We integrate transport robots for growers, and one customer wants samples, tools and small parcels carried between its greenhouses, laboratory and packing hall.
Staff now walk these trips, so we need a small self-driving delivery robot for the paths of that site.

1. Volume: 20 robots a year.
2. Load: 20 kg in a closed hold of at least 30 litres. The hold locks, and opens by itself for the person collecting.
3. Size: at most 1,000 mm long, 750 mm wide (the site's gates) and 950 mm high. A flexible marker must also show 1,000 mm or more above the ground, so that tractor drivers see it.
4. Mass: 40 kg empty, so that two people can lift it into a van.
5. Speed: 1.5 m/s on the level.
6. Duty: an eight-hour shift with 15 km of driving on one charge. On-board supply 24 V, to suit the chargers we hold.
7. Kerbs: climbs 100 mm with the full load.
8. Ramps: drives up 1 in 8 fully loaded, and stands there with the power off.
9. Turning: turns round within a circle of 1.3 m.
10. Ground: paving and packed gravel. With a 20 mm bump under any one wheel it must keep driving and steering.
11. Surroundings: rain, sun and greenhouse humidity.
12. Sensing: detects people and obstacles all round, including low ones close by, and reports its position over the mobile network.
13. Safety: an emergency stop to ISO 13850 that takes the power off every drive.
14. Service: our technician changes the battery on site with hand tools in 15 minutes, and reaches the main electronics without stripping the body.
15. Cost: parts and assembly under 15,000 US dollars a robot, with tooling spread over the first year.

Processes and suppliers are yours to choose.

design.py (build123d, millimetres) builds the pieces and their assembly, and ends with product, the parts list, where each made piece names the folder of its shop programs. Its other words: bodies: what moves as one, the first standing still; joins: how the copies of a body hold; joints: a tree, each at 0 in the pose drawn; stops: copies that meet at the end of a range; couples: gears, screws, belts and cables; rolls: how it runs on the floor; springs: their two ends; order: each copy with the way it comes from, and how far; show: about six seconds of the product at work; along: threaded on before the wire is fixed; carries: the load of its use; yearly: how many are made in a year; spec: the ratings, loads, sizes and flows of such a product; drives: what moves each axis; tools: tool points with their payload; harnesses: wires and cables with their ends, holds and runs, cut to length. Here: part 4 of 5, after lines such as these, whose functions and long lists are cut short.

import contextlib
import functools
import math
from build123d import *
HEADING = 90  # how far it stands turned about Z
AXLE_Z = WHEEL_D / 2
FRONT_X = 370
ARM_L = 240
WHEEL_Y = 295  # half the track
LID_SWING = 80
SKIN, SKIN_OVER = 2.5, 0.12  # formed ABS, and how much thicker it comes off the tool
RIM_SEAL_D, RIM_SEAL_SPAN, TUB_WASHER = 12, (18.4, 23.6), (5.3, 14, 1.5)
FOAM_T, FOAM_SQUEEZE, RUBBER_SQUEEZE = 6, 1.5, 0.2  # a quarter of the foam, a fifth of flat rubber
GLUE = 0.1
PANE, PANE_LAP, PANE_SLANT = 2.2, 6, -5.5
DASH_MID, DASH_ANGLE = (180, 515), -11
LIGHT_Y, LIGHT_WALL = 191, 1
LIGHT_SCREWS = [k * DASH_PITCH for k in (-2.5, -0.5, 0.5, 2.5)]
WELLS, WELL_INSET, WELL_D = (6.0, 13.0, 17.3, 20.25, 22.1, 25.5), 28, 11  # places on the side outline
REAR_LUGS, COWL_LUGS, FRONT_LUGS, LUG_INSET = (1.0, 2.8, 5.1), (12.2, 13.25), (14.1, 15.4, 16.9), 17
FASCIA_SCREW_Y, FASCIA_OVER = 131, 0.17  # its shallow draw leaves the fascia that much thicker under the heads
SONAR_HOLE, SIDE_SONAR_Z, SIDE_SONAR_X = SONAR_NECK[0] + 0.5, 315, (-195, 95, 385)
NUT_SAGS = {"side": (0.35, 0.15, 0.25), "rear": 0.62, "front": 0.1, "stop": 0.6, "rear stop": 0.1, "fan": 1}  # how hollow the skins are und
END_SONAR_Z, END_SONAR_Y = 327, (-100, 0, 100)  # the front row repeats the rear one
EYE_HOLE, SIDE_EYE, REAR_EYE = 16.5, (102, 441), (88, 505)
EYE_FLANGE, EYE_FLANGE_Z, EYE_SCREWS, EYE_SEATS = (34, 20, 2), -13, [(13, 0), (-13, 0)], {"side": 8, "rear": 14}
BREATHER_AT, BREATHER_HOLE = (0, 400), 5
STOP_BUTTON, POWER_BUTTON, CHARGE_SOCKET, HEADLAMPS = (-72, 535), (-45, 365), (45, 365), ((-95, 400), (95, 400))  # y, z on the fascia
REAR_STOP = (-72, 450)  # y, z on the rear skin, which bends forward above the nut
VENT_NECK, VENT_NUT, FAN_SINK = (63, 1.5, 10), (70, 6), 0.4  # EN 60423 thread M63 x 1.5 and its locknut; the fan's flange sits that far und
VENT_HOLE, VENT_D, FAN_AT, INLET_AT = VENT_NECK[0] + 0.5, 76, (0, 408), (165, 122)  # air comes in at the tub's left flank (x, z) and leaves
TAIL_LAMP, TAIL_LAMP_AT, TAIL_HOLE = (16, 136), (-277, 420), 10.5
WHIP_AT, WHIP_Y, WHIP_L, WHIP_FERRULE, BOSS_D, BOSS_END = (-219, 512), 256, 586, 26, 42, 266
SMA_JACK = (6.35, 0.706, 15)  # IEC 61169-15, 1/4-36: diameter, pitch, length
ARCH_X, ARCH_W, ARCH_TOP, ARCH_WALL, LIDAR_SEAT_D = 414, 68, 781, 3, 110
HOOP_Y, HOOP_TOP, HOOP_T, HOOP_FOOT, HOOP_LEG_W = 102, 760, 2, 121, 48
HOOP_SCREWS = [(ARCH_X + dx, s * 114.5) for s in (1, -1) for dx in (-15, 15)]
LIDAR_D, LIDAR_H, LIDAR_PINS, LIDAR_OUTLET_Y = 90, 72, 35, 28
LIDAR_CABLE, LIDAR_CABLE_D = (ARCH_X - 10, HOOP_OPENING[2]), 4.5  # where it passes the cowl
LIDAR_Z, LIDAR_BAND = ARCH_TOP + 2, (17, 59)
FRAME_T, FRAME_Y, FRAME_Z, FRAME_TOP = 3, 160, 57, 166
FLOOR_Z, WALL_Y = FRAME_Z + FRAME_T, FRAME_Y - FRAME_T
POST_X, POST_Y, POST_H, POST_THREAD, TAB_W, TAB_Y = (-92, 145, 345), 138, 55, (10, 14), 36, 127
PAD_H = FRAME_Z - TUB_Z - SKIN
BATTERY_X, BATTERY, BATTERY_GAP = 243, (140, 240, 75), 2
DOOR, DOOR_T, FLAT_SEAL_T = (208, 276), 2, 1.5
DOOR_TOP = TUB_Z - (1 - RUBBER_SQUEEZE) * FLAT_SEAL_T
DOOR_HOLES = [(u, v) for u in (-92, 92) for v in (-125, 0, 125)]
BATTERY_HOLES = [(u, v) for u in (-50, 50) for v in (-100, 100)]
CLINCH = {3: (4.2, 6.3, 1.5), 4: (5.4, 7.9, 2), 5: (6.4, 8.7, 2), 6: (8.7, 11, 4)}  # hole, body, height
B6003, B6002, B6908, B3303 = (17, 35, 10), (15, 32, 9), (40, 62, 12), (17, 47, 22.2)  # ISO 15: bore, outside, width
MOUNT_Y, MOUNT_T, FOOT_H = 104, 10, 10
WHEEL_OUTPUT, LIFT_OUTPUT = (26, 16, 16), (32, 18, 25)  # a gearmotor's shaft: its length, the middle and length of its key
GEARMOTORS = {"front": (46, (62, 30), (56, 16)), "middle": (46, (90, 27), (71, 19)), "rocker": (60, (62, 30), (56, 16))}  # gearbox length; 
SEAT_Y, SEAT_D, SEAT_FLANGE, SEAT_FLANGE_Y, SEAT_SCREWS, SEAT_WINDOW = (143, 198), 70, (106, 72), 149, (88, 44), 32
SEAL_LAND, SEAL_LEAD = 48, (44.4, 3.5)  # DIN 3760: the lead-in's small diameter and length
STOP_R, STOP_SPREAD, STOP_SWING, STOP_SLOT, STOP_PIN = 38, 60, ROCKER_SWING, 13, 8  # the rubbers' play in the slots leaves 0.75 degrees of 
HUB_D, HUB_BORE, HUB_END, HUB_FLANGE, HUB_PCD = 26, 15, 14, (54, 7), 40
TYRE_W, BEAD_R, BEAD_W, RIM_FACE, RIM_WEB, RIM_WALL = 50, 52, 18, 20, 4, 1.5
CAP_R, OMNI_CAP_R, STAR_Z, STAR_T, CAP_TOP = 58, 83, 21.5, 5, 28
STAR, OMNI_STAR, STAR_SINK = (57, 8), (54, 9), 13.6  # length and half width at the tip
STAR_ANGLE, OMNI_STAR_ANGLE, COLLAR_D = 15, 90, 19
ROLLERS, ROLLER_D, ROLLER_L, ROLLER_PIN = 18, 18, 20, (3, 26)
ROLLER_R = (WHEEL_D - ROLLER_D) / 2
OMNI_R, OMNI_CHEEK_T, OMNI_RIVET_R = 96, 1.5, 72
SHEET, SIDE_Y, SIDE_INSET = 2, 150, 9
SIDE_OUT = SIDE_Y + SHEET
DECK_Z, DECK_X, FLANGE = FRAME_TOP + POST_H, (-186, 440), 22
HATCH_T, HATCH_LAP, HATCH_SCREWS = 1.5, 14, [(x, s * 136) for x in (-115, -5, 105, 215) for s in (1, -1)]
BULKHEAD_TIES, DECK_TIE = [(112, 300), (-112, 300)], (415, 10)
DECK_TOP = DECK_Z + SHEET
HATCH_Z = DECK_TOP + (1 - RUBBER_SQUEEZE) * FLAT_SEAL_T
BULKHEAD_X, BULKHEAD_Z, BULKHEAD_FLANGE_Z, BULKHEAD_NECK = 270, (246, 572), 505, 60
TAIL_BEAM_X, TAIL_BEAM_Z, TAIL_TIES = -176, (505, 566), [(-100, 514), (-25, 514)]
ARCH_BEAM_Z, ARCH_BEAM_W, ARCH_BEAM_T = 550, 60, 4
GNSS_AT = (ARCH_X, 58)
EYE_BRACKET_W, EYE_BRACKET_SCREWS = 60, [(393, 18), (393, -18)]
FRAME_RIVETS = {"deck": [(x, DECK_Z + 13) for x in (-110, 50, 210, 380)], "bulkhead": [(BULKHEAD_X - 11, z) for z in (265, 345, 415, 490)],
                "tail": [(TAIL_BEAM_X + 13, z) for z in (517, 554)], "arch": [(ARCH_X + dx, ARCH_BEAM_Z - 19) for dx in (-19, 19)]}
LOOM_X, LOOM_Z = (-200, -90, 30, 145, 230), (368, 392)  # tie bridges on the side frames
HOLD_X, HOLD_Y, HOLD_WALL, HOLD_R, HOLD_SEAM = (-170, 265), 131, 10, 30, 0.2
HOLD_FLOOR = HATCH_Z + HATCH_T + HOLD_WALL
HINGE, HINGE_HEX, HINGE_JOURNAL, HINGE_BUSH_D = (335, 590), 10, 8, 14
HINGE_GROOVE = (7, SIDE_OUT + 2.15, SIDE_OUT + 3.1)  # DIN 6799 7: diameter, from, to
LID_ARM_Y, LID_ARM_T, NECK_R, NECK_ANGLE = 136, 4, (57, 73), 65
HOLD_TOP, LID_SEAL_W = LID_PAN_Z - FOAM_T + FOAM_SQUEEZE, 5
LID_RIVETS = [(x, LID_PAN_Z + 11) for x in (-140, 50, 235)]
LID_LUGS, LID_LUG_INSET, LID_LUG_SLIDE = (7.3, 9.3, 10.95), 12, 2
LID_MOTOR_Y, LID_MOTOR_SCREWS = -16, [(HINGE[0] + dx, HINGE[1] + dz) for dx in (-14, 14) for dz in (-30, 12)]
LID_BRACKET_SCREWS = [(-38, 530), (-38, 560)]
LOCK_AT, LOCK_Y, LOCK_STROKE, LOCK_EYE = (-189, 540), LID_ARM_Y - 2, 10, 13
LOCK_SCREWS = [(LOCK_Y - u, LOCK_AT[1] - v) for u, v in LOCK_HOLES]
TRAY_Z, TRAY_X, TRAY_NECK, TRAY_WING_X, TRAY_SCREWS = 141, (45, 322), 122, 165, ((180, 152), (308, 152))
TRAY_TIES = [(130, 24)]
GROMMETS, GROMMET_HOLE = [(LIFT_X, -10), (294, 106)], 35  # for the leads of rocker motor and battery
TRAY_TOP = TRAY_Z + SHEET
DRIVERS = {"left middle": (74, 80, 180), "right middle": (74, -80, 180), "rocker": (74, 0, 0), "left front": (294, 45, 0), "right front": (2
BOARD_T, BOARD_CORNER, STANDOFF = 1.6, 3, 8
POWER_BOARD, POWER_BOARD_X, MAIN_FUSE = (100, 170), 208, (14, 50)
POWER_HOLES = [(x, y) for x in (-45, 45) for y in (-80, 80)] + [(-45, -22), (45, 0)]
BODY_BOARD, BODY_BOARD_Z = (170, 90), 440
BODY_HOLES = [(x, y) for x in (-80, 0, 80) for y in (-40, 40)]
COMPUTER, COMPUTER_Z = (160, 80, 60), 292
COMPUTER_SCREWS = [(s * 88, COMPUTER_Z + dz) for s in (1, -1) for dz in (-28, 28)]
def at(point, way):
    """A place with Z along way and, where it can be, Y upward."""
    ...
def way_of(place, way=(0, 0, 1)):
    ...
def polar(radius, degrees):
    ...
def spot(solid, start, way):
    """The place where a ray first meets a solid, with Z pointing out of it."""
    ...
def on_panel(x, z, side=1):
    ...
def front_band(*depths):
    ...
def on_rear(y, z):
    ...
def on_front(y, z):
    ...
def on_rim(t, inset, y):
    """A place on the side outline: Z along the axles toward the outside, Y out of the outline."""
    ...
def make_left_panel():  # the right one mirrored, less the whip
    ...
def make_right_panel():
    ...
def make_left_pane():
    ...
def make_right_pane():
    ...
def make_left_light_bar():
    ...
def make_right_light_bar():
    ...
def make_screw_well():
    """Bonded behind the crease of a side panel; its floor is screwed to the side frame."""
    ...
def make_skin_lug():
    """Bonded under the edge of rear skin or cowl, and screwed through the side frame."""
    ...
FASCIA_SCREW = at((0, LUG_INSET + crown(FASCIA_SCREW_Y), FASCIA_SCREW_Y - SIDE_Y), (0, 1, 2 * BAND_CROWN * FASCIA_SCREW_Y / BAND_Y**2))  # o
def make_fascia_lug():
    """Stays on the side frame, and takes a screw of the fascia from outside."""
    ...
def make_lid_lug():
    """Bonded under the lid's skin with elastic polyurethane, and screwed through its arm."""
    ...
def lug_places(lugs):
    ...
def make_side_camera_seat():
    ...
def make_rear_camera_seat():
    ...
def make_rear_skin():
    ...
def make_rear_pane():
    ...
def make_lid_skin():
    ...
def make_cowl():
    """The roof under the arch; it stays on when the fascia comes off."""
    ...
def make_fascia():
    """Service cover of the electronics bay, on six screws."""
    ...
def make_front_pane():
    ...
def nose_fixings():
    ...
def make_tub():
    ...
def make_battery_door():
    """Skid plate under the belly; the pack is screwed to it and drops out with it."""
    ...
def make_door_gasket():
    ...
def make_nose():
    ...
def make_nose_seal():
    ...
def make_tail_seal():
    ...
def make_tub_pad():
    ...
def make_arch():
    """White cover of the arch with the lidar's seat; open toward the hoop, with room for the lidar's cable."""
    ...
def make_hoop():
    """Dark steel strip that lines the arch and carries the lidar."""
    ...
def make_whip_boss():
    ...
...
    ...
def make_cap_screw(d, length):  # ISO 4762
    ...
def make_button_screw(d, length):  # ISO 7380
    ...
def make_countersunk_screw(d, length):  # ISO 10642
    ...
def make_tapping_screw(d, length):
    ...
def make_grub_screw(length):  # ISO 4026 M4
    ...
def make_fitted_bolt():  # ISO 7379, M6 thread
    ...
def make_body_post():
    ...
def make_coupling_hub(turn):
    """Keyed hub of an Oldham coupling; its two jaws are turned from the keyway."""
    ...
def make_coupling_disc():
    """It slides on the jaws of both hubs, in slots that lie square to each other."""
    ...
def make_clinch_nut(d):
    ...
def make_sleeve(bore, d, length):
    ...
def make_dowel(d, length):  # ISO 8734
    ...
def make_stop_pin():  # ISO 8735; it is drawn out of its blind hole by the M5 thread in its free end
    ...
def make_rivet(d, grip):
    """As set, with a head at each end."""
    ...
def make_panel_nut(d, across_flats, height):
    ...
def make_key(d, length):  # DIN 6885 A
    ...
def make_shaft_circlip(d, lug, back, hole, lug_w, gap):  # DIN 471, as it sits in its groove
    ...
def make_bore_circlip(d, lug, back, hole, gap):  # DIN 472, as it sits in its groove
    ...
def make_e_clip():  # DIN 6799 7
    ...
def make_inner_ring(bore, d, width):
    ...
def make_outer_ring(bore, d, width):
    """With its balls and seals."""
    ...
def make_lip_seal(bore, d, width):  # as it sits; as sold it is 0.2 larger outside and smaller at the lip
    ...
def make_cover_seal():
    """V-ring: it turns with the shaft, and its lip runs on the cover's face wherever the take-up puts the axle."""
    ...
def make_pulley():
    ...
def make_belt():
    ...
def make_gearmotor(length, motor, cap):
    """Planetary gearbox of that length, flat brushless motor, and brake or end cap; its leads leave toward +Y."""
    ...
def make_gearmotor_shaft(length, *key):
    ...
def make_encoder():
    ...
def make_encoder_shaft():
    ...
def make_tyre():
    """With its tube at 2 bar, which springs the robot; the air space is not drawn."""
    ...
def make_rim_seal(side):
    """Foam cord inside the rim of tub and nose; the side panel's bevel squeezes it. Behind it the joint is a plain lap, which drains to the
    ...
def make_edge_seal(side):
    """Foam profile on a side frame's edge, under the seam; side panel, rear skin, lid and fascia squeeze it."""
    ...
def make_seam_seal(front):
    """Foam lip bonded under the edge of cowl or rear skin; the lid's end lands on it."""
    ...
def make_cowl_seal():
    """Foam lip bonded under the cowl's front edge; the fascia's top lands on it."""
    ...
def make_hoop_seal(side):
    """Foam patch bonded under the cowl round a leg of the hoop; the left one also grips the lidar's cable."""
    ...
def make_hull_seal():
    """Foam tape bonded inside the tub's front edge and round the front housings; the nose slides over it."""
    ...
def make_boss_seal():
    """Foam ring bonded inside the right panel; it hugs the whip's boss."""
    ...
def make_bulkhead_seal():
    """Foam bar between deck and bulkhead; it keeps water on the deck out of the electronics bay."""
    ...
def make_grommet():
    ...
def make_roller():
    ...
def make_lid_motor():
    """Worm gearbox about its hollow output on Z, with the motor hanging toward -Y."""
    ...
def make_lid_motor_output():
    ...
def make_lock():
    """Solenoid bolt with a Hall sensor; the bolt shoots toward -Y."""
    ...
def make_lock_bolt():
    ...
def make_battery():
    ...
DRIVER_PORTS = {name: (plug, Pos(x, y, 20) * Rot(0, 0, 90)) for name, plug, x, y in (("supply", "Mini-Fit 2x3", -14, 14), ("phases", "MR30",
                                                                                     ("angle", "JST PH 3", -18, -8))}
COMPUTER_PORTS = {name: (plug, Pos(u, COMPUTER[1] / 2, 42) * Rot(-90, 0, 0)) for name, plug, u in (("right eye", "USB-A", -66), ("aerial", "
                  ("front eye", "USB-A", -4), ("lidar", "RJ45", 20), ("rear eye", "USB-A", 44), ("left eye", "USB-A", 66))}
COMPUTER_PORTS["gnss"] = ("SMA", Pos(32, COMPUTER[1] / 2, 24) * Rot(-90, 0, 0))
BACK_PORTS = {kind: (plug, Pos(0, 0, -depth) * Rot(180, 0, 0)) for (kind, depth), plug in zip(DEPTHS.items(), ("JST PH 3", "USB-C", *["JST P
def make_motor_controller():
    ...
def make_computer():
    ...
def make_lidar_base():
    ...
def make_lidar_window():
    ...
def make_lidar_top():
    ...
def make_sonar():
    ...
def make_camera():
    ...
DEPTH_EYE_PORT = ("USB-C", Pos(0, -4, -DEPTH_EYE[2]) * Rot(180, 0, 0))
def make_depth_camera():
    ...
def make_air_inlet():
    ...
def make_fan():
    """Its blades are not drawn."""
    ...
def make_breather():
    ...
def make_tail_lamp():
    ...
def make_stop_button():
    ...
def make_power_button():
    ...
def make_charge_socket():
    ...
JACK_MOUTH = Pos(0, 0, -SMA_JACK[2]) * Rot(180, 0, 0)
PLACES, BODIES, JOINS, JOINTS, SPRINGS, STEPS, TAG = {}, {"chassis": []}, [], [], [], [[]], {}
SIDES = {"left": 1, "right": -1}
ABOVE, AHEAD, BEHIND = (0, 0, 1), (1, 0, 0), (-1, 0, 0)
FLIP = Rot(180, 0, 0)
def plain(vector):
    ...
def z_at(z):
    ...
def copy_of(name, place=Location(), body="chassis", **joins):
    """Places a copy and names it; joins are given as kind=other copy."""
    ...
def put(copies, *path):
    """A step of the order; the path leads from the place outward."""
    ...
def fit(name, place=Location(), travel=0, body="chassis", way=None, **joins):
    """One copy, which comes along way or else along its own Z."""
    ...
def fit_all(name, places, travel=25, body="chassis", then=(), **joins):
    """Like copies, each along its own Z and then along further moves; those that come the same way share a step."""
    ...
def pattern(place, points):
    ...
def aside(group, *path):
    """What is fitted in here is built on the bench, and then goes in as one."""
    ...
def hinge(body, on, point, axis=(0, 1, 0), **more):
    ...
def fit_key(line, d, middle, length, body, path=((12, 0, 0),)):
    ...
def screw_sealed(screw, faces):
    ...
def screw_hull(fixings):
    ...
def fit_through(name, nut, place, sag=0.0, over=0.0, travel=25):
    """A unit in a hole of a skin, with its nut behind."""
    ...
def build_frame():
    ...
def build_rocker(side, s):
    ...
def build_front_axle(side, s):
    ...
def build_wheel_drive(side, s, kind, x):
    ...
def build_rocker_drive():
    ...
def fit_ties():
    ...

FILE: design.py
def build_electrics():
    controller_screws = [p for x, y, _ in DRIVERS.values() for p in driver_screws(x, y)]
    with aside("tray", (0, 0, 150)):
        tray = fit("Electronics tray")
        fit_all("Clinch nut M3", [Pos(x, y, TRAY_Z) * FLIP for x, y in controller_screws], 10, press=tray)
        fit_all("Standoff", pattern(Pos(POWER_BOARD_X, 0, TRAY_Z), POWER_HOLES), -15, press=tray)
        fit_all("Grommet", pattern(z_at(TRAY_TOP), GROMMETS), 15)
    fit_all("Button screw M4x8", [at((x, s * (WALL_Y - SHEET), z), (0, -s, 0)) for s in (1, -1) for x, z in TRAY_SCREWS])
    for drive, (x, y, turn) in DRIVERS.items():
        TAG[drive, "controller"] = fit("Motor controller", Pos(x, y, TRAY_TOP) * Rot(0, 0, turn), 150)
    fit_all("Button screw M3x8", pattern(z_at(TRAY_TOP + 3), controller_screws))
    board = Pos(POWER_BOARD_X, 0, TRAY_Z + STANDOFF)
    fit("Power board", board, 150)
    fit_all("Button screw M3x8", pattern(board * z_at(BOARD_T), POWER_HOLES))
    with aside("nose", (150, 0, 0)):
        nose = fit("Nose")
        fit_all("Tub pad", [p * z_at(PAD_H) * FLIP for p in nose_fixings()], glue=nose)
        fit("Nose seal", travel=20, glue=nose)
    screw_hull(nose_fixings())
    for side in SIDES:
        fit(f"{side.capitalize()} rim seal", travel=120, glue="Tub-1")  # its front end lies free in the nose, which comes off


def build_roller_row(body, row, place):
    core = place * z_at(HUB_FLANGE[1] + OMNI_CHEEK_T)
    with aside(f"{body} row {row}", way_of(place) * 35):
        fit("Omni cheek", place * z_at(HUB_FLANGE[1]), 0, body)
        fit("Omni core", core, 15, body)
        for k, angle in enumerate(ROLLER_ANGLES, 1):
            roller, seat = f"{body} roller {row}{k}", core * Rot(0, 0, angle) * Pos(ROLLER_R, 0, ROLLER_PIN[0] / 2) * Rot(90, 0, 0)
            with aside(roller, way_of(place) * 20):
                fit("Roller pin", seat * z_at(-ROLLER_PIN[1] / 2), 0, body)
                TAG.setdefault((body, "tread"), []).append(fit("Omni roller", seat, 30, roller))
            hinge(roller, body, seat.position, way_of(seat))
        fit("Omni cheek", core * z_at(ROLLER_PIN[0]), 20, body)
        fit_all("Rivet 3x6", pattern(core * z_at(ROLLER_PIN[0] + OMNI_CHEEK_T), OMNI_RIVETS), 15, body)


def build_wheel(side, s, kind, x):
    body, middle, omni = f"{side} {kind} wheel", axle(s, x) * z_at(WHEEL_Y), kind == "front"
    fit_key(axle(s, x), *wheel_shaft_plan(kind)[1][-1], body)
    with aside(body, (0, 60 * s, 0)):
        fit("Wheel hub", middle, 0, body)
        for row, half in (("a", middle * Rot(0, 180, 0)), ("b", middle)):
            if omni:
                build_roller_row(body, row, half)
            else:
                if row == "b":
                    TAG[body, "tread"] = [fit("Tyre", middle, 60, body)]
                fit("Rim half", half, 40, body)
            fit_all("Button screw M5x16", pattern(half * z_at(HUB_FLANGE[1] + (2 * OMNI_CHEEK_T + ROLLER_PIN[0] if omni else RIM_WEB)), HUB_HOLES[::2]), 30, body)
    spokes = axle(s, x) * z_at(WHEEL_Y) * Rot(0, 0, -s * (OMNI_STAR_ANGLE if omni else STAR_ANGLE))
    fit("Omni cap" if omni else "Wheel cap", spokes, 25, body)
    fit("End collar", middle * z_at(HUB_END), 25, body)
    fit("Omni star" if omni else "Spoke star", spokes * z_at(STAR_Z), 20, body)
    fit("End bolt", middle * z_at(STAR_Z + STAR_T - (STAR_SINK - 13.44) / 2), 35, body)


def side_flat(s, y, thickness):
    """Place of a flat piece drawn in (x, z), whose inner face lies at y on side s."""
    return Location(Plane.XZ.offset(-s * (y + thickness / 2) - thickness / 2))


def outside(s, y, points):
    return [at((x, s * y, z), (0, s, 0)) for x, z in points]


BODY_BOARD_PLACE = at((BULKHEAD_X + STANDOFF, 0, BODY_BOARD_Z), AHEAD)
COMPUTER_PLACE = at((BULKHEAD_X + SHEET, 0, COMPUTER_Z), AHEAD)


def build_body_frame():
    posts = [(x, s * POST_Y) for x in POST_X for s in (1, -1)]
    fit_all("Body post", pattern(z_at(FRAME_TOP), posts), 120)
    with aside("body frame", (0, 0, 120)):
        deck = fit("Deck")
        fit_all("Clinch nut M4", [Pos(x, y, DECK_Z) * FLIP for x, y in HATCH_SCREWS], 10, press=deck)
        bulkhead = fit("Bulkhead", travel=40)
        fit_all("Clinch nut M4", [at((BULKHEAD_X, y, z), BEHIND) for y, z in COMPUTER_SCREWS + LID_BRACKET_SCREWS], 10, press=bulkhead)
        fit_all("Standoff", pattern(BODY_BOARD_PLACE * z_at(-STANDOFF), BODY_HOLES), -15, press=bulkhead)
        beam = fit("Tail beam", travel=40)
        fit_all("Clinch nut M3", [at((TAIL_BEAM_X + SHEET, y, z), AHEAD) for y, z in LOCK_SCREWS], 10, press=beam)
        beam = fit("Arch beam", travel=40)
        fit_all("Clinch nut M4", [Pos(x, y, ARCH_BEAM_Z - ARCH_BEAM_T) * FLIP for x, y in HOOP_SCREWS], 10, press=beam)
        fit_all("Clinch nut M4", pattern(z_at(ARCH_BEAM_Z), EYE_BRACKET_SCREWS), 10, press=beam)
        for side, s in SIDES.items():
            with aside(f"{side} frame", (0, 30 * s, 0)):
                TAG[side, "frame"] = fit("Side frame", side_flat(s, SIDE_Y, SHEET))
                fit_all("Clinch nut M4", [on_rim(t, WELL_INSET, s * SIDE_Y) * FLIP for t in WELLS], 8, press=TAG[side, "frame"])
                if side == "right":
                    fit("Clinch nut M6", outside(s, SIDE_Y, [WHIP_AT])[0] * FLIP, 10, press=TAG[side, "frame"])
            fit_all("Rivet 4x4", outside(s, SIDE_OUT, [p for member in ("deck", "bulkhead", "tail") for p in FRAME_RIVETS[member]]))
            fit_all("Rivet 4x6", outside(s, SIDE_OUT, FRAME_RIVETS["arch"]))
    fit_all("Cap screw M6x12", pattern(z_at(DECK_TOP), posts), 460)
    gnss = Pos(*GNSS_AT, ARCH_BEAM_Z)
    fit("GNSS aerial", gnss, 25)
    fit("Aerial nut", gnss * z_at(-ARCH_BEAM_T) * FLIP, 20)
    fit("Bulkhead seal", Pos(BULKHEAD_X + SHEET / 2, 0, DECK_TOP), 25, way=AHEAD, glue=deck)
    fit("Computer", COMPUTER_PLACE, 260)
    fit_all("Button screw M4x8", [at((BULKHEAD_X + SHEET + 3, y, z), AHEAD) for y, z in COMPUTER_SCREWS])
    fit("Body board", BODY_BOARD_PLACE, 240)
    fit_all("Button screw M3x8", pattern(BODY_BOARD_PLACE * z_at(BOARD_T), BODY_HOLES))
    with aside("depth camera", (0, 0, -10), (150, 0, 0)):
        fit("Camera bracket")
        fit("Depth camera", DEPTH_EYE_PLACE, 40)
        fit_all("Button screw M3x6", [DEPTH_EYE_PLACE * tap * z_at(SHEET) for tap in DEPTH_EYE_TAPS])
    fit_all("Button screw M4x10", [Pos(x, y, ARCH_BEAM_Z - ARCH_BEAM_T - SHEET) * FLIP for x, y in EYE_BRACKET_SCREWS], 100, then=[(150, 0, 0)])
    lock = Pos(LOCK_AT[0], LOCK_Y, LOCK_AT[1]) * FLIP
    put([copy_of("Lock", lock), copy_of("Lock bolt", lock, "lock")], (-120, 0, 0))
    fit_all("Button screw M3x6", [at((TAIL_BEAM_X - 2, y, z), BEHIND) for y, z in LOCK_SCREWS])
    JOINTS.append({"name": "lock", "type": "slide", "on": "chassis", "moves": "lock", "at": plain(lock.position - (0, 13, 0)), "axis": [0, -1, 0], "range": [0, LOCK_STROKE]})


def fit_battery():
    """From below, into the finished chassis."""
    under = Pos(BATTERY_X, 0, DOOR_TOP - DOOR_T)
    with aside("battery", (0, 0, -90)):
        door = fit("Battery door", under)
        fit("Door gasket", under * z_at(DOOR_T), 20, glue=door)
        fit("Battery", under * z_at(DOOR_T), 40)
        screw_sealed("Button screw M5x10", pattern(under * FLIP, BATTERY_HOLES))
    fit_all("Button screw M5x20", pattern(under * FLIP, DOOR_HOLES))


def build_lid():
    fit("Hatch gasket", z_at(DECK_TOP), 440, glue="Deck-1")
    hatch = fit("Hatch", z_at(HATCH_Z), 440)
    fit_all("Button screw M4x8", pattern(z_at(HATCH_Z + HATCH_T), HATCH_SCREWS), 440)
    with aside("liner", (0, 0, 440)):
        floor = fit("Liner floor", z_at(HOLD_FLOOR - HOLD_WALL), rests=hatch)
        liner = fit("Cargo liner", travel=20, glue=floor)
    fit("Lid seal", z_at(HOLD_TOP), 80, glue=liner)
    motor = at((HINGE[0], LID_MOTOR_Y, HINGE[1]), (0, 1, 0))
    with aside("lid drive", (0, 0, 160)):
        fit("Lid motor bracket")
        put([copy_of("Lid motor", motor), copy_of("Lid motor output", motor, "lid")], (0, 20, 0))
        fit_all("Button screw M4x8", outside(-1, SHEET - LID_MOTOR_Y, LID_MOTOR_SCREWS), 15)
    fit_all("Button screw M4x6", [at((BULKHEAD_X + 2 * SHEET, y, z), AHEAD) for y, z in LID_BRACKET_SCREWS])
    with aside("lid", (0, 7.5, 0), (0, 0, 150)):
        fit("Lid pan", body="lid")
        for s in (1, -1):
            fit("Lid arm", side_flat(s, LID_ARM_Y, LID_ARM_T), 20, "lid", (0, s, 0))
            fit_all("Rivet 4x5", outside(s, LID_ARM_Y + LID_ARM_T, LID_RIVETS), 15, "lid")
        lugs = [on_rim(t, LID_LUG_INSET, s * LID_ARM_Y) for s in (1, -1) for t in LID_LUGS]
        with aside("lid skin", (0, 0, 70)):
            skin = fit("Lid skin", body="lid")
            for place in lugs:
                fit("Lid lug", place, 15, "lid", way_of(place, (0, -1, 0)), glue=skin)
        fit_all("Tapping screw 2.9x13", [place * z_at(LID_ARM_T) for place in lugs], 20, "lid")
    fit("Hinge shaft", at((HINGE[0], 0, HINGE[1]), (0, 1, 0)), 320, "lid")
    for side, s in SIDES.items():
        fit("Hinge bush", outside(s, SIDE_OUT, [HINGE])[0], 25, press=TAG[side, "frame"])
        fit("Hinge clip", outside(s, HINGE_GROOVE[1], [HINGE])[0] * Rot(0, 0, -90), 50, "lid", ABOVE)
    hinge("lid", "chassis", (HINGE[0], 0, HINGE[1]), range=[0, LID_SWING], after={"lock": LOCK_STROKE})


def fit_camera(where, on_skin, pane, sag):
    """Its seat is bonded behind the pane, which is hollow by sag under it."""
    flange = on_skin * z_at(-SKIN - GLUE - PANE - sag - EYE_SEATS[where])
    fit(f"{where.capitalize()} camera seat", flange, -20, glue=pane)
    camera = fit("Camera", flange * z_at(-EYE_FLANGE_Z), -30)
    fit_all("Tapping screw 2.9x9.5", pattern(flange * z_at(-EYE_FLANGE[2]) * FLIP, EYE_SCREWS))
    return camera


@contextlib.contextmanager
def fixed_skin(name, seal, lugs, way):
    """A skin with bonded lugs and a foam lip for the lid; what is fitted in here goes on with it."""
    with aside(name.lower(), Vector(way) * 240):
        skin = fit(name)
        for place in lug_places(lugs):
            fit("Skin lug", place, 15, way=way_of(place, (0, -1, 0)), glue=skin)
        fit(seal, travel=-10, glue=skin)
        yield skin
    fit_all("Tapping screw 3.9x13", [place * z_at(SHEET) for place in lug_places(lugs)])


def build_fixed_skins():
    with fixed_skin("Rear skin", "Rear seam seal", REAR_LUGS, BEHIND) as skin:
        TAG["rear", "eye"] = fit_camera("rear", on_rear(*REAR_EYE), fit("Rear pane", travel=20, way=AHEAD, glue=skin), 0.6)
        TAG["rear", "sonars"] = [fit_through("End sonar", "Sonar nut", on_rear(y, END_SONAR_Z), NUT_SAGS["rear"], SKIN_OVER) for y in END_SONAR_Y]
        fit("Breather", on_rear(*BREATHER_AT), 15, glue=skin)
        fit_through("Stop button", "Panel nut", on_rear(*REAR_STOP), NUT_SAGS["rear stop"], SKIN_OVER, 45)
    with fixed_skin("Cowl", "Front seam seal", COWL_LUGS, ABOVE) as skin:
        fit("Cowl seal", travel=-10, glue=skin)
    for place in lug_places(FRONT_LUGS):
        fit("Fascia lug", place, -15)
        fit("Tapping screw 3.9x13", place * z_at(SHEET), 25)


def build_fascia():
    """It goes on last but for the whip: until then the hoop's seals and all plugs of the body are reached through its opening."""
    with aside("fascia", (240, 0, 0)):
        skin = fit("Fascia")
        fit("Front pane", travel=20, way=BEHIND, glue=skin)
        fit_through("Fan", "Vent nut", on_front(*FAN_AT), NUT_SAGS["fan"], -FAN_SINK, 40)
        TAG["front", "sonars"] = [fit_through("End sonar", "Sonar nut", on_front(y, END_SONAR_Z), NUT_SAGS["front"], SKIN_OVER) for y in END_SONAR_Y]
        for fitting, p in [("Stop button", STOP_BUTTON), ("Power button", POWER_BUTTON), ("Charge socket", CHARGE_SOCKET), *[("Headlamp", p) for p in HEADLAMPS]]:
            fit_through(fitting, "Panel nut", on_front(*p), NUT_SAGS["stop" if p == STOP_BUTTON else "front"], SKIN_OVER, 45)
    fit_all("Tapping screw 3.9x13", [place * FASCIA_SCREW * z_at(FASCIA_OVER) for place in lug_places(FRONT_LUGS)])


def build_arch():
    fit("Hoop", travel=120)
    fit_all("Button screw M4x8", pattern(z_at(ARCH_BEAM_Z + HOOP_T), HOOP_SCREWS), 120)
    for side in SIDES:  # each is slit from one edge, opened round the hoop's leg and pressed shut; the slit is not drawn
        STEPS[-1].append({"put": [copy_of(f"{side.capitalize()} hoop seal", glue="Cowl-1")], "in_place": "opened"})
    fit("Arch", travel=190)
    put([copy_of(f"Lidar {part}", Pos(ARCH_X, 0, LIDAR_Z)) for part in ("base", "window", "top")], (0, 0, 30))
    fit("Button screw M6x30", Pos(ARCH_X, 0, HOOP_TOP) * FLIP, 40)


def light_board_place(s):
    """The lamps face outward, into the light bar."""
    return Location(Plane((DASH_MID[0], s * (LIGHT_Y - BOARD_T), DASH_MID[1]), (polar(1, DASH_ANGLE)[0], 0, polar(1, DASH_ANGLE)[1]), (0, s, 0)))


def build_side_panel(side, s):
    name, inward = side.capitalize(), (0, -s, 0)
    wells = [on_rim(t, WELL_INSET, s * SIDE_OUT) for t in WELLS]
    fit(f"{name} edge seal", travel=-40, way=inward, glue=TAG[side, "frame"])
    with aside(f"{side} panel", (0, 10 * s, 7), (0, 10 * s, 45), (0, 140 * s, 0)):
        panel = fit(f"{name} panel")
        fit_all("Screw well", wells, -60, glue=panel)
        pane = fit(f"{name} pane", travel=90, way=inward, glue=panel)
        fit(f"{name} light bar", travel=90, way=inward, glue=pane)
        TAG[side, "lights"] = fit("Light board", light_board_place(s), -70)
        fit_all("Tapping screw 2.9x6.5", pattern(light_board_place(s) * FLIP, [(u, 0) for u in LIGHT_SCREWS]))
        TAG[side, "eye"] = fit_camera("side", on_panel(*SIDE_EYE, s), pane, GLUE)
        TAG[side, "sonars"] = [fit_through("Side sonar", "Sonar nut", on_panel(x, SIDE_SONAR_Z, s), sag) for x, sag in zip(SIDE_SONAR_X, NUT_SAGS["side"])]
        TAG[side, "tail lamp"] = fit("Tail lamp", on_panel(*TAIL_LAMP_AT, s), 15, glue=panel)
        if side == "right":
            fit("Boss seal", travel=20, way=inward, glue=panel)
    fit_all("Button screw M4x10", [place * z_at(4) for place in wells], 60)


def build_whip():
    line = outside(-1, SIDE_OUT, [WHIP_AT])[0] * Rot(0, 0, 90)
    fit("Whip boss", line, 80)
    fit("Washer M6", line * z_at(8), 135)
    fit("Cap screw M6x16", line * z_at(8 + 1.6), 135)
    bezel = fit("Whip bezel", line * z_at(BOSS_END - SIDE_OUT), 25)
    fit("Boss plug", line * z_at(BOSS_END - SIDE_OUT), 20, press=bezel)
    put([copy_of(name, Pos(WHIP_AT[0], -WHIP_Y, WHIP_AT[1] + BOSS_D / 2 - 1)) for name in ("Whip ferrule", "Whip")], (0, 0, 20))


def build_robot():
    build_frame()
    for side, s in SIDES.items():
        build_rocker(side, s)
        build_front_axle(side, s)
    for side, s in SIDES.items():
        build_wheel_drive(side, s, "middle", 0)
        build_wheel_drive(side, s, "front", FRONT_X)
    fit_all("Cap screw M5x16", pattern(z_at(FLOOR_Z + FOOT_H), foot_screws()), 120)
    build_rocker_drive()
    fit_ties()
    build_electrics()
    build_body_frame()
    fit_battery()
    build_lid()
    build_fixed_skins()
    build_arch()
    for side, s in SIDES.items():
        build_side_panel(side, s)
        for kind, x in (("front", FRONT_X), ("middle", 0), ("rear", -ARM_L)):
            build_wheel(side, s, kind, x)
    build_fascia()
    build_whip()


build_robot()


# Wiring

HARNESSES = []
DRIVE_AMPS = {"middle": 7.5, "front": 3.8, "rocker": 3.8}
DRIVE_BUS = ["GND", "CANH", "CANL"]
POWER_OUTLETS = {"left middle": (-38, 56), "right middle": (-38, -64), "rocker": (-38, -6), "left front": (36, 20), "right front": (36, -64)}  # J2 to J6 on the power board
TRUNK_NETS = ["+24V", *DRIVE_BUS, "RUN", "ENABLE", "BYPASS", "BUS_SENSE"]
PANEL_NETS = ["CHARGE", "GND", "STOP_FEED", "RUN", "SWITCH_A", "SWITCH_B"]
LID_NETS = ["LID_1", "LID_2", "+5V", "GND", "LID_A", "LID_B"]
LOOM_NETS = {}  # pin by pin, for each loom's socket on the body board
SIDE_RUN = ["tie4", 88, "tie3", 118, "tie2", 123, "tie1", 113, "tie0"]
PANEL_TAPES, PANEL_LOOM_Z, PANEL_DATA_Z = (345, 205, 65, -75, -215), 362, 384  # on the inside of a side panel
COLOURS = {"GND": "black", "+5V": "orange", "+12V": "brown", "+24V": "red", "CANH": "yellow", "CANL": "green"}


def place_of(copy):
    name, number = copy.rsplit("-", 1)
    return PLACES[name][int(number) - 1]


def end_on(copy, by, mouth, **more):
    """An end at a place in the copy's own coordinates; its Z is the way out."""
    place = place_of(copy) * mouth
    return {"on": copy, "by": by, "at": plain(place.position), "out": plain(way_of(place)), "row": plain(way_of(place, (1, 0, 0))), **more}

def at_back(copy, kind, **more):
    return end_on(copy, *BACK_PORTS[kind], **more)


def on_board(board, reference, **more):
    return {"board": f"{board} board-1", "ref": reference, **more}


def wires(nets, start, end, size, amps=0.1, first=1, colour="white"):
    return [[net, f"{start}.{first + k}", f"{end}.{k + 1}", f"{size} {COLOURS.get(net, colour)}", amps] for k, net in enumerate(nets)]


def supply_wires(plus, size, amps, *signals):
    power = wires([plus, "GND"], "board", "unit", f"{size} silicone", amps, colour="red")
    return power + [[net, f"board.{k}", f"unit.{k}", f"AWG22 {COLOURS.get(net, 'blue')}", 0.5 if net == "RUN" else 0.1] for k, net in enumerate(["CANH", "CANL", *signals], 3)]


def harness(name, after, ends, runs, holds=None, **contents):
    HARNESSES.append({"name": name, "after": after, "ends": ends, "holds": holds or {}, "runs": runs, **contents})


def side_ties(side, z):
    return {f"tie{k}": {"tie": TAG[side, "frame"], "at": [x, SIDES[side] * (SIDE_OUT + 3), z], "along": [1, 0, 0]} for k, x in enumerate(LOOM_X)}


def panel_tapes(side, z, count):
    places = [on_panel(x, z, SIDES[side]) * z_at(-SKIN - 3.2) for x in PANEL_TAPES[:count]]
    return {f"tape{k}": {"by": "tape", "on": f"{side.capitalize()} panel-1", "at": plain(p.position), "along": plain(way_of(p, (1, 0, 0)))} for k, p in enumerate(places)}


def wire_drives():
    leads = {"left middle": ([115], 120, 95), "right middle": ([120], 95, 110), "rocker": ([75, "tie", 100], 80, 75), "left front": ([75], 100, 90), "right front": ([70], 100, 90)}  # supply, phases, signals
    tray_tie = {"tie": {"tie": "Electronics tray-1", "at": [*TRAY_TIES[0], TRAY_TOP + 2.5], "along": [1, 0, 0]}}
    for n, (drive, (supply, phases, signals)) in enumerate(leads.items(), 2):
        controller, amps, name = TAG[drive, "controller"], DRIVE_AMPS[drive.split()[-1]], drive.capitalize()
        port = lambda socket, **more: end_on(controller, *DRIVER_PORTS[socket], **more)
        gearbox, (motor_d, _), _ = GEARMOTORS[drive.split()[-1]]
        size, contacts = ("AWG16", {"amps": 13}) if "middle" in drive else ("AWG18", {})  # the middle drives take Mini-Fit Plus contacts
        outlets = [Pos(0, motor_d / 2 + 4, -gearbox - z) * Rot(-90, 0, 0) for z in (9, 21)]
        outlets = [end_on(TAG[drive][0], "lead", mouth) for mouth in outlets[:: 1 if "right" in drive else -1]]
        harness(f"{name} supply", "Power board-1", {"board": on_board("Power", f"J{n}", keyed="labelled; the outlets are alike", **contacts), "unit": port("supply", **contacts)},
                [{"via": ["board", *supply, "unit"], "cover": "twisted"}], tray_tie if "tie" in supply else {}, wires=supply_wires(f"DRIVE{n}", size, amps, "RUN"))
        harness(f"{name} phases", "Power board-1", {"controller": port("phases"), "motor": outlets[0]}, [["controller", phases, "motor"]],
                wires=wires(["U", "V", "W"], "controller", "motor", "AWG18 silicone", amps, colour="blue"))
        nets = ["+5V", "GND", "HALL_U", "HALL_V", "HALL_W", *["BRAKE+", "BRAKE-"] * ("front" not in drive)]
        harness(f"{name} signals", "Power board-1", {"controller": port("signals"), "motor": outlets[1]}, [["controller", signals, "motor"]], wires=wires(nets, "controller", "motor", "AWG26", 0.3))
    ends = {"controller": end_on(TAG["rocker", "controller"], *DRIVER_PORTS["angle"]), "encoder": end_on(TAG["left", "encoder"], "lead", z_at(-26) * FLIP)}
    tape = {"tape": {"by": "tape", "on": TAG["left middle"][0], "at": [0, 20, AXLE_Z + GEARMOTORS["middle"][2][0] / 2 + 1.1], "along": [1, 0, 0]}}
    harness("Encoder", "Power board-1", ends, [["controller", 90, "tape", 120, "encoder"]], tape, wires=wires(["+5V", "GND", "ANGLE"], "controller", "encoder", "AWG26"))


def wire_supply():
    x, y = GROMMETS[1]
    outlet = lambda dy: end_on("Battery-1", "lead", Pos(x - BATTERY_X, y + dy, BATTERY[2]))
    harness("Battery", "@battery", {"board": on_board("Power", "J1"), "pack": outlet(4)}, [["board", 135, [255, 132, 168], [285, 116, 168], [x, y + 4, TRAY_TOP], "pack"]], wires=wires(["GND", "BAT"], "board", "pack", "8 mm2 silicone", 31, colour="red"))
    harness("Battery switch", "@battery", {"board": on_board("Power", "J9"), "pack": outlet(-9)}, [["board", 100, "pack"]], wires=wires(PANEL_NETS[4:], "board", "pack", "AWG24"))
    y, z = BULKHEAD_TIES[1]
    harness("Trunk", "Body board-1", {"board": on_board("Power", "J7"), "unit": on_board("Body", "J1")},
            [{"via": ["board", 290, [300, -14, 205], [345, -50, 215], [325, -105, 240], "tie", 150, "unit"], "cover": "braid"}],
            {"tie": {"tie": "Bulkhead-1", "at": [BULKHEAD_X + SHEET + 3.6, y, z], "along": [0, 0, 1]}}, wires=supply_wires("+24V", "AWG18", 3.4, *TRUNK_NETS[4:]))
    harness("Computer supply", "Body board-1", {"board": on_board("Body", "J2"), "unit": end_on("Computer-1", *COMPUTER_PORTS["supply"])},
            [{"via": ["board", 85, "unit"], "cover": "twisted"}], wires=supply_wires("+24V", "AWG20", 1.7))
    ends = {"board": on_board("Power", "J8"), "charge": at_back("Charge socket-1", "charge"), "stop": at_back("Stop button-2", "stop"), "rear": at_back("Stop button-1", "stop"), "power": at_back("Power button-1", "power")}
    holds = {"tie": {"tie": "Deck-1", "at": [*DECK_TIE, DECK_TOP + 3], "along": [1, 0, 0]}, "fork": {"at": [435, 0, 335], "along": [0, 0, 1]},
             **{f"tape{k}": {"by": "tape", "on": TAG["right", "frame"], "at": [x, -SIDE_OUT - 2, 357], "along": [1, 0, 0]} for k, x in enumerate((200, 55, -50, -151))}}
    runs = [{"via": ["board", 205, [300, 6, 203], [350, 10, 215], "tie", 150, "fork"], "cover": "braid"}, ["fork", 85, "charge"], ["fork", 225, [415, -60, 450], "stop"], ["fork", 85, "power"],
            {"via": ["fork", 342, [395, -100, 338], [330, -158, 350], "tape0", 148, "tape1", 108, "tape2", 104, "tape3", 235, [-190, -158, 338], [-210, -130, 345], [-215, -90, 425], "rear"], "cover": "twisted"}]
    harness("Fascia controls", "Body board-1", ends, runs, holds, wires=[*wires(PANEL_NETS[:2], "board", "charge", "AWG20", 4, colour="red"),
            *wires(PANEL_NETS[2:3], "board", "stop", "AWG20", 1.5, 3), ["STOP_LINK", "stop.2", "rear.2", "AWG20 white", 1.5], *wires(PANEL_NETS[3:4], "board", "rear", "AWG20", 1.5, 4),
            *wires(PANEL_NETS[4:], "board", "power", "AWG22", first=5)])
    harness("Lid motor", "Lid motor-1", {"board": on_board("Body", "J6"), "motor": end_on("Lid motor-1", "lead", Pos(0, -94, -LID_MOTOR_Y) * Rot(90, 0, 0))}, [["board", 70, "motor"]],
            wires=wires(LID_NETS, "board", "motor", "AWG24", 0.5))


def loom(name, reference, units, runs, holds, laid="Lid seal-1", **plugged):
    """From one socket of the body board to several units, each given as (end, nets)."""
    nets, cores = LOOM_NETS.setdefault(reference, []), []
    for unit_name, (_, own) in units.items():
        cores += wires(own, "board", unit_name, "AWG26", 0.7 if unit_name == "lock" else 0.35, len(nets) + 1)
        nets += [net.split(">")[0] for net in own]
    harness(name, laid, {"board": on_board("Body", reference, **plugged), **{k: end for k, (end, _) in units.items()}}, runs, holds, wires=cores)


def sonars(where):
    return {f"{where}{k}": (at_back(copy, "sonar", keyed="by the branch's length"), ["+5V", "GND", f"{where.upper()}_ECHO{k}"]) for k, copy in enumerate(TAG[where, "sonars"], 1)}


def wire_looms():
    for side, s in SIDES.items():  # a side panel is wired on the bench; its loom's one plug reaches the body board through the fascia's opening
        units = {**sonars(side), "lights": ({"board": TAG[side, "lights"], "ref": "J1"}, ["+12V", f"{side.upper()}_LIGHTS>RETURN"]),
                 "tail": (at_back(TAG[side, "tail lamp"], "tail lamp"), ["+12V", "TAIL_LAMPS"])}
        runs = [{"via": ["board", 300, [340, s * 90, 450], [410, s * 140, 400], [395, s * 195, 367], "tape0", 144, "tape1", 144, "tape2", 144, "tape3", 145, "tape4"], "cover": "tape"},
                ["tape0", 115, f"{side}3"], ["tape2", 110, f"{side}2"], ["tape1", 205, "lights"], ["tape4", 105, f"{side}1"], ["tape4", 120, "tail"]]
        loom(f"{side.capitalize()} loom", "J3" if s > 0 else "J4", units, runs, panel_tapes(side, PANEL_LOOM_Z, 5), TAG[side, "tail lamp"], after=f"@{side} panel", keyed="each reaches its own side only")
    trunk = lambda s: {"via": ["board", 205, [310, s * 160, 395], *SIDE_RUN], "cover": "tape"}
    holds = {**side_ties("left", LOOM_Z[0]), "tail fork": {"at": [-225, 110, 335], "along": [0, -1, 0]}, "last fork": {"at": [-228, 20, 332], "along": [0, -1, 0]}}
    loom("Rear loom", "J8", sonars("rear"), [trunk(1), ["tie0", 100, [-228, 160, 345], "tail fork", 92, "last fork"], ["last fork", 150, "rear1"], ["last fork", 85, "rear2"], ["tail fork", 60, "rear3"]], holds)
    holds = {**side_ties("right", LOOM_Z[0]), **{f"beam{k}": {"tie": "Tail beam-1", "at": [TAIL_BEAM_X - 1.7, y, z], "along": [0, 1, 0]} for k, (y, z) in enumerate(TAIL_TIES)}}
    loom("Lock loom", "J9", {"lock": (end_on("Lock-1", "lead", Pos(0, 45, 14)), ["+12V", "LOCK", "+5V", "GND", "LOCKED"])},
         [trunk(-1), {"via": ["tie0", 200, [-222, -162, 400], [-205, -150, 440], "beam0", 78, "beam1", 135, "lock"], "cover": "tape"}], holds)
    units = {**sonars("front"), **{f"lamp{k}": (at_back(f"Headlamp-{k}", "headlamp", keyed="alike"), ["+12V", "HEADLAMPS"]) for k in (1, 2)}, "fan": (at_back("Fan-1", "fan", keyed="labelled"), ["+12V", "FAN"])}
    loom("Front loom", "J5", units, [{"via": ["board", 150, "fork"], "cover": "tape"}, ["fork", 160, "front1"], ["fork", 125, "front2"], ["fork", 140, "front3"], ["fork", 150, "lamp1"], ["fork", 130, "lamp2"],
                                     ["fork", 120, "fan"]], {"fork": {"at": [410, 12, 365], "along": [1, 0, 0]}})


def wire_data():
    port = lambda name: end_on("Computer-1", *COMPUTER_PORTS[name], keyed="labelled")
    usb = lambda start, end: {"kind": "USB cable", "d": 3, "from": start, "to": end, "amps": 0.2}
    coax = {"kind": "coax RG178", "d": 1.8, "from": "port", "to": "aerial"}
    for side, s in SIDES.items():
        ends = {"port": {**port(f"{side} eye"), "after": f"@{side} panel"}, "eye": at_back(TAG[side, "eye"], "camera")}
        harness(f"{side.capitalize()} camera", TAG[side, "tail lamp"], ends, [["port", 270, [345, s * 90, 415], [400, s * 145, 415], [390, s * 198, 390], "tape0", 144, "tape1", 200, [140, s * 175, 400], "eye"]],
                panel_tapes(side, PANEL_DATA_Z, 2), cables=[usb("port", "eye")])
    along_frame = lambda s: ["port", 235, [312, s * 115, 385], [300, s * 162, 390], *SIDE_RUN]
    harness("Rear camera", "Lid seal-1", {"port": port("rear eye"), "eye": at_back(TAG["rear", "eye"], "camera")}, [[*along_frame(1), 175, [-232, 158, 425], [-222, 120, 460], "eye"]],
            side_ties("left", LOOM_Z[1]), cables=[usb("port", "eye")])
    harness("Aerial", "Lid seal-1", {"port": port("aerial"), "aerial": end_on("Aerial-1", "SMA", JACK_MOUTH)},
            [[*along_frame(-1), 365, [-235, -165, 360], [-220, -135, 310], [-205, -50, 250], [-190, -20, 208], [-160, -4, 190], "aerial"]], side_ties("right", LOOM_Z[1]), cables=[coax])
    harness("GNSS", "Lid seal-1", {"port": port("gnss"), "aerial": end_on("GNSS aerial-1", "SMA", JACK_MOUTH)}, [["port", 235, "aerial"]], cables=[coax])
    harness("Front camera", "Lid seal-1", {"port": port("front eye"), "eye": end_on("Depth camera-1", *DEPTH_EYE_PORT)}, [["port", 225, "eye"]], cables=[usb("port", "eye")])
    down_the_arch = [[ARCH_X, 75, 766], [ARCH_X, 110, 715], [ARCH_X - 6, 112, 640]]
    seal = {"by": "Left hoop seal-1", "at": plain(spot(front_band(SKIN + FOAM_T / 2, SKIN + FOAM_T), (*LIDAR_CABLE, 800), (0, 0, -1)).position), "along": [0, 0, -1]}
    harness("Lidar", "Lidar base-1", {"lidar": end_on("Lidar base-1", "lead", Pos(0, LIDAR_OUTLET_Y + 7, -13) * Rot(-90, 0, 0)), "port": port("lidar")},
            [["lidar", 222, *down_the_arch, "seal", 290, [392, 112, 566], [360, 105, 530], "port"]], {"seal": seal}, cables=[{"kind": "Cat6", "d": LIDAR_CABLE_D, "from": "lidar", "to": "port", "amps": 0.2}])


wire_drives()
wire_supply()
wire_looms()
wire_data()


def headed(item):
    """Lists and tables with their points and directions turned from the robot's own axes to the way it stands."""
    if isinstance(item, dict):
        return {key: headed(value) for key, value in item.items()}
    if not isinstance(item, list):
        return item
    is_vector = len(item) == 3 and all(isinstance(value, (int, float)) for value in item)
    return plain(Vector(*item).rotate(Axis.Z, HEADING)) if is_vector else [headed(value) for value in item]


def copies(name, piece):
    return [Rot(0, 0, HEADING) * place * piece for place in PLACES[name]]


if __name__ == "__main__":
    assembly = Compound(children=[
        *copies("Left panel", make_left_panel()),  # Left panel
        *copies("Right panel", make_right_panel()),  # Right panel
        *copies("Left pane", make_left_pane()),  # Left pane
        *copies("Right pane", make_right_pane()),  # Right pane
        *copies("Left light bar", make_left_light_bar()),  # Left light bar
        *copies("Right light bar", make_right_light_bar()),  # Right light bar
        *copies("Screw well", make_screw_well()),  # Screw well
        *copies("Skin lug", make_skin_lug()),  # Skin lug
        *copies("Fascia lug", make_fascia_lug()),  # Fascia lug
        *copies("Lid lug", make_lid_lug()),  # Lid lug
        *copies("Side camera seat", make_side_camera_seat()),  # Side camera seat
        *copies("Rear camera seat", make_rear_camera_seat()),  # Rear camera seat
        *copies("Rear skin", make_rear_skin()),  # Rear skin
        *copies("Rear pane", make_rear_pane()),  # Rear pane
        *copies("Lid skin", make_lid_skin()),  # Lid skin
        *copies("Cowl", make_cowl()),  # Cowl
        *copies("Fascia", make_fascia()),  # Fascia
        *copies("Front pane", make_front_pane()),  # Front pane
        *copies("Tub", make_tub()),  # Tub
        *copies("Battery door", make_battery_door()),  # Battery door
        *copies("Door gasket", make_door_gasket()),  # Door gasket
        *copies("Nose", make_nose()),  # Nose
        *copies("Nose seal", make_nose_seal()),  # Nose seal
        *copies("Tail seal", make_tail_seal()),  # Tail seal
        *copies("Tub pad", make_tub_pad()),  # Tub pad
        *copies("Arch", make_arch()),  # Arch
        *copies("Hoop", make_hoop()),  # Hoop
        *copies("Whip boss", make_whip_boss()),  # Whip boss
        *copies("Whip bezel", make_whip_bezel()),  # Whip bezel
        *copies("Chassis frame", make_chassis_frame()),  # Chassis frame
        *copies("Cross tie", make_cross_tie()),  # Cross tie
        *copies("Motor mount", make_motor_mount()),  # Motor mount
        *copies("Middle mount", make_middle_mount()),  # Middle mount
        *copies("Cross block", make_cross_block()),  # Cross block
        *copies("Drive block", make_drive_block()),  # Drive block
        *copies("Lift mount", make_lift_mount()),  # Lift mount
        *copies("Rocker seat", make_rocker_seat()),  # Rocker seat
        *copies("Pivot spacer", make_pivot_spacer()),  # Pivot spacer
        *copies("Hollow pivot", make_hollow_pivot()),  # Hollow pivot
        *copies("Rocker arm", make_rocker_arm()),  # Rocker arm
        *copies("Rear carrier", make_rear_carrier()),  # Rear carrier
        *copies("Arm cover", make_arm_cover()),  # Arm cover
        *copies("Arm gasket", make_arm_gasket()),  # Arm gasket
        *copies("Front shaft", make_front_shaft()),  # Front shaft
        *copies("Middle shaft", make_middle_shaft()),  # Middle shaft
        *copies("Rear shaft", make_rear_shaft()),  # Rear shaft
        *copies("Front housing", make_front_housing()),  # Front housing
        *copies("Pivot gear", make_pivot_gear()),  # Pivot gear
        *copies("Cross pinion", make_cross_pinion()),  # Cross pinion
        *copies("Cross gear", make_cross_gear()),  # Cross gear
        *copies("Motor pinion", make_motor_pinion()),  # Motor pinion
        *copies("Encoder gear", make_encoder_gear()),  # Encoder gear
        *copies("Cross shaft", make_cross_shaft()),  # Cross shaft
        *copies("Pinion spacer", make_pinion_spacer()),  # Pinion spacer
        *copies("Encoder plate", make_encoder_plate()),  # Encoder plate
        *copies("Electronics tray", make_electronics_tray()),  # Electronics tray
        *copies("Wheel hub", make_wheel_hub()),  # Wheel hub
        *copies("Rim half", make_rim_half()),  # Rim half
        *copies("Spoke star", make_spoke_star()),  # Spoke star
        *copies("Omni star", make_omni_star()),  # Omni star
        *copies("Wheel cap", make_wheel_cap()),  # Wheel cap
        *copies("Omni cap", make_omni_cap()),  # Omni cap
        *copies("End collar", make_end_collar()),  # End collar
        *copies("Omni core", make_omni_core()),  # Omni core
        *copies("Omni cheek", make_omni_cheek()),  # Omni cheek
        *copies("Side frame", make_side_frame()),  # Side frame
        *copies("Deck", make_deck()),  # Deck
        *copies("Bulkhead", make_bulkhead()),  # Bulkhead
        *copies("Tail beam", make_tail_beam()),  # Tail beam
        *copies("Arch beam", make_arch_beam()),  # Arch beam
        *copies("Camera bracket", make_camera_bracket()),  # Camera bracket
        *copies("Cargo liner", make_cargo_liner()),  # Cargo liner
        *copies("Liner floor", make_liner_floor()),  # Liner floor
        *copies("Lid seal", make_lid_seal()),  # Lid seal
        *copies("Lid arm", make_lid_arm()),  # Lid arm
        *copies("Lid pan", make_lid_pan()),  # Lid pan
        *copies("Hatch", make_hatch()),  # Hatch
        *copies("Hatch gasket", make_hatch_gasket()),  # Hatch gasket
        *copies("Hinge shaft", make_hinge_shaft()),  # Hinge shaft
        *copies("Hinge bush", make_hinge_bush()),  # Hinge bush
        *copies("Lid motor bracket", make_lid_motor_bracket()),  # Lid motor bracket
        *copies("Power board", make_power_board()),  # Power board
        *copies("Body board", make_body_board()),  # Body board
        *copies("Light board", make_light_board()),  # Light board
        *copies("Rocker hub", make_rocker_hub()),  # Rocker hub
        *copies("Spring cheek", make_spring_cheek()),  # Spring cheek
        *copies("Rocker spring", make_rocker_spring()),  # Rocker spring
        *copies("Cap screw M3x10", make_cap_screw(3, 10)),  # Cap screw M3x10
        *copies("Cap screw M5x14", make_cap_screw(5, 14)),  # Cap screw M5x14
        *copies("Cap screw M5x16", make_cap_screw(5, 16)),  # Cap screw M5x16
        *copies("Cap screw M5x20", make_cap_screw(5, 20)),  # Cap screw M5x20
        *copies("Cap screw M6x12", make_cap_screw(6, 12)),  # Cap screw M6x12
        *copies("Cap screw M6x16", make_cap_screw(6, 16)),  # Cap screw M6x16
        *copies("Cap screw M6x50", make_cap_screw(6, 50)),  # Cap screw M6x50
        *copies("Button screw M3x6", make_button_screw(3, 6)),  # Button screw M3x6
        *copies("Button screw M3x8", make_button_screw(3, 8)),  # Button screw M3x8
        *copies("Button screw M4x6", make_button_screw(4, 6)),  # Button screw M4x6
        *copies("Button screw M4x8", make_button_screw(4, 8)),  # Button screw M4x8
        *copies("Button screw M4x10", make_button_screw(4, 10)),  # Button screw M4x10
        *copies("Button screw M4x12", make_button_screw(4, 12)),  # Button screw M4x12
        *copies("Button screw M5x10", make_button_screw(5, 10)),  # Button screw M5x10
        *copies("Button screw M5x16", make_button_screw(5, 16)),  # Button screw M5x16
        *copies("Button screw M5x20", make_button_screw(5, 20)),  # Button screw M5x20
        *copies("Button screw M6x16", make_button_screw(6, 16)),  # Button screw M6x16
        *copies("Button screw M6x30", make_button_screw(6, 30)),  # Button screw M6x30
        *copies("Countersunk screw M5x12", make_countersunk_screw(5, 12)),  # Countersunk screw M5x12
        *copies("End bolt", make_countersunk_screw(6, 25)),  # End bolt
        *copies("Grub screw", make_grub_screw(8)),  # Grub screw
        *copies("Jack screw", make_grub_screw(12)),  # Jack screw
        *copies("Fitted bolt", make_fitted_bolt()),  # Fitted bolt
        *copies("Tapping screw 2.9x6.5", make_tapping_screw(2.9, 6.5)),  # Tapping screw 2.9x6.5
        *copies("Tapping screw 2.9x9.5", make_tapping_screw(2.9, 9.5)),  # Tapping screw 2.9x9.5
        *copies("Tapping screw 2.9x13", make_tapping_screw(2.9, 13)),  # Tapping screw 2.9x13
        *copies("Tapping screw 3.9x13", make_tapping_screw(3.9, 13)),  # Tapping screw 3.9x13
        *copies("Clinch nut M3", make_clinch_nut(3)),  # Clinch nut M3
        *copies("Clinch nut M4", make_clinch_nut(4)),  # Clinch nut M4
        *copies("Clinch nut M5", make_clinch_nut(5)),  # Clinch nut M5
        *copies("Clinch nut M6", make_clinch_nut(6)),  # Clinch nut M6
        *copies("Rivet 3x6", make_rivet(3, 6)),  # Rivet 3x6
        *copies("Rivet 4x4", make_rivet(4, 4)),  # Rivet 4x4
        *copies("Rivet 4x5", make_rivet(4, 5)),  # Rivet 4x5
        *copies("Rivet 4x6", make_rivet(4, 6)),  # Rivet 4x6
        *copies("Rivet 4x15", make_rivet(4, 15)),  # Rivet 4x15
        *copies("Standoff", make_sleeve(3, CLINCH[3][0], STANDOFF)),  # Standoff
        *copies("Body post", make_body_post()),  # Body post
        *copies("Roller pin", make_dowel(*ROLLER_PIN)),  # Roller pin
        *copies("Pivot dowel", make_dowel(5, 16)),  # Pivot dowel
        *copies("Stop pin", make_stop_pin()),  # Stop pin
        *copies("Motor coupling hub", make_coupling_hub(90)),  # Motor coupling hub
        *copies("Coupling disc", make_coupling_disc()),  # Coupling disc
        *copies("Wheel coupling hub", make_coupling_hub(0)),  # Wheel coupling hub
        *copies("Grommet", make_grommet()),  # Grommet
        *copies("Left edge seal", make_edge_seal(1)),  # Left edge seal
        *copies("Left hoop seal", make_hoop_seal(1)),  # Left hoop seal
        *copies("Right edge seal", make_edge_seal(-1)),  # Right edge seal
        *copies("Right hoop seal", make_hoop_seal(-1)),  # Right hoop seal
        *copies("Rear seam seal", make_seam_seal(False)),  # Rear seam seal
        *copies("Front seam seal", make_seam_seal(True)),  # Front seam seal
        *copies("Cowl seal", make_cowl_seal()),  # Cowl seal
        *copies("Bulkhead seal", make_bulkhead_seal()),  # Bulkhead seal
        *copies("Hull seal", make_hull_seal()),  # Hull seal
        *copies("Seat seal", make_sleeve(SEAT_D - 2 * FOAM_SQUEEZE, SEAT_D + 9, FOAM_T)),  # Seat seal
        *copies("Boss seal", make_boss_seal()),  # Boss seal
        *copies("Washer M6", make_sleeve(6.4, 12, 1.6)),  # Washer M6
        *copies("Hinge clip", make_e_clip()),  # Hinge clip
        *copies("Tub washer", make_sleeve(*TUB_WASHER)),  # Tub washer
        *copies("Left rim seal", make_rim_seal(1)),  # Left rim seal
        *copies("Right rim seal", make_rim_seal(-1)),  # Right rim seal
        *copies("Aerial nut", make_panel_nut(SMA_JACK[0], 8, 2)),  # Aerial nut
        *copies("Key 4x16", make_key(12, 16)),  # Key 4x16
        *copies("Key 4x25", make_key(12, 25)),  # Key 4x25
        *copies("Key 5x16", make_key(15, 16)),  # Key 5x16
        *copies("Key 5x25", make_key(17, 25)),  # Key 5x25
        *copies("Key 8x18", make_key(40, 18)),  # Key 8x18
        *copies("Shaft circlip 15", make_shaft_circlip(15, 3.6, 2.2, 1.7, 3.4, 3.3)),  # Shaft circlip 15
        *copies("Shaft circlip 17", make_shaft_circlip(17, 3.8, 2.3, 1.7, 3.4, 3.3)),  # Shaft circlip 17
        *copies("Shaft circlip 40", make_shaft_circlip(40, 6, 4.4, 2.5, 5, 5.6)),  # Shaft circlip 40
        *copies("Bore circlip 35", make_bore_circlip(35, 5.4, 3.4, 2.5, 6.8)),  # Bore circlip 35
        *copies("Bore circlip 47", make_bore_circlip(47, 6.4, 4.4, 2.5, 7.5)),  # Bore circlip 47
        *copies("Bore circlip 62", make_bore_circlip(62, 7.3, 5.5, 2.5, 8.1)),  # Bore circlip 62
        *copies("Wheel bearing inner ring", make_inner_ring(*B6003)),  # Wheel bearing inner ring
        *copies("Cross bearing inner ring", make_inner_ring(*B6002)),  # Cross bearing inner ring
        *copies("Pivot bearing inner ring", make_inner_ring(*B6908)),  # Pivot bearing inner ring
        *copies("Rear bearing inner ring", make_inner_ring(*B3303)),  # Rear bearing inner ring
        *copies("Wheel bearing outer ring", make_outer_ring(*B6003)),  # Wheel bearing outer ring
        *copies("Cross bearing outer ring", make_outer_ring(*B6002)),  # Cross bearing outer ring
        *copies("Pivot bearing outer ring", make_outer_ring(*B6908)),  # Pivot bearing outer ring
        *copies("Rear bearing outer ring", make_outer_ring(*B3303)),  # Rear bearing outer ring
        *copies("Pivot seal", make_lip_seal(SEAL_LAND, B6908[1], 8)),  # Pivot seal
        *copies("Front seal", make_lip_seal(*B6003[:2], 7)),  # Front seal
        *copies("Cover seal", make_cover_seal()),  # Cover seal

        *copies("Pinion washer", make_sleeve(4.3, 18, 1.5)),  # Pinion washer
        *copies("Stop rubber", make_sleeve(STOP_PIN - 0.3, 12, 13)),  # Stop rubber
        *copies("Pulley", make_pulley()),  # Pulley
        *copies("Belt", make_belt()),  # Belt
        *copies("Front gearmotor", make_gearmotor(*GEARMOTORS["front"])),  # Front gearmotor
        *copies("Front gearmotor shaft", make_gearmotor_shaft(*WHEEL_OUTPUT)),  # Front gearmotor shaft
        *copies("Middle gearmotor", make_gearmotor(*GEARMOTORS["middle"])),  # Middle gearmotor
        *copies("Middle gearmotor shaft", make_gearmotor_shaft(*WHEEL_OUTPUT)),  # Middle gearmotor shaft
        *copies("Rocker gearmotor", make_gearmotor(*GEARMOTORS["rocker"])),  # Rocker gearmotor
        *copies("Rocker gearmotor shaft", make_gearmotor_shaft(*LIFT_OUTPUT)),  # Rocker gearmotor shaft
        *copies("Angle encoder", make_encoder()),  # Angle encoder
        *copies("Angle encoder shaft", make_encoder_shaft()),  # Angle encoder shaft
        *copies("Tyre", make_tyre()),  # Tyre
        *copies("Omni roller", make_roller()),  # Omni roller
        *copies("Lid motor", make_lid_motor()),  # Lid motor
        *copies("Lid motor output", make_lid_motor_output()),  # Lid motor output
        *copies("Lock", make_lock()),  # Lock
        *copies("Lock bolt", make_lock_bolt()),  # Lock bolt
        *copies("Battery", make_battery()),  # Battery
        *copies("Motor controller", make_motor_controller()),  # Motor controller
        *copies("Computer", make_computer()),  # Computer
        *copies("Lidar base", make_lidar_base()),  # Lidar base
        *copies("Lidar window", make_lidar_window()),  # Lidar window
        *copies("Lidar top", make_lidar_top()),  # Lidar top
        *copies("Side sonar", make_sonar()),  # Side sonar
        *copies("End sonar", make_sonar()),  # End sonar
        *copies("Camera", make_camera()),  # Camera
        *copies("Depth camera", make_depth_camera()),  # Depth camera
        *copies("Fan", make_fan()),  # Fan
        *copies("Air inlet", make_air_inlet()),  # Air inlet
        *copies("Breather", make_breather()),  # Breather
        *copies("Tail lamp", make_tail_lamp()),  # Tail lamp
        *copies("Stop button", make_stop_button()),  # Stop button
        *copies("Power button", make_power_button()),  # Power button
        *copies("Charge socket", make_charge_socket()),  # Charge socket
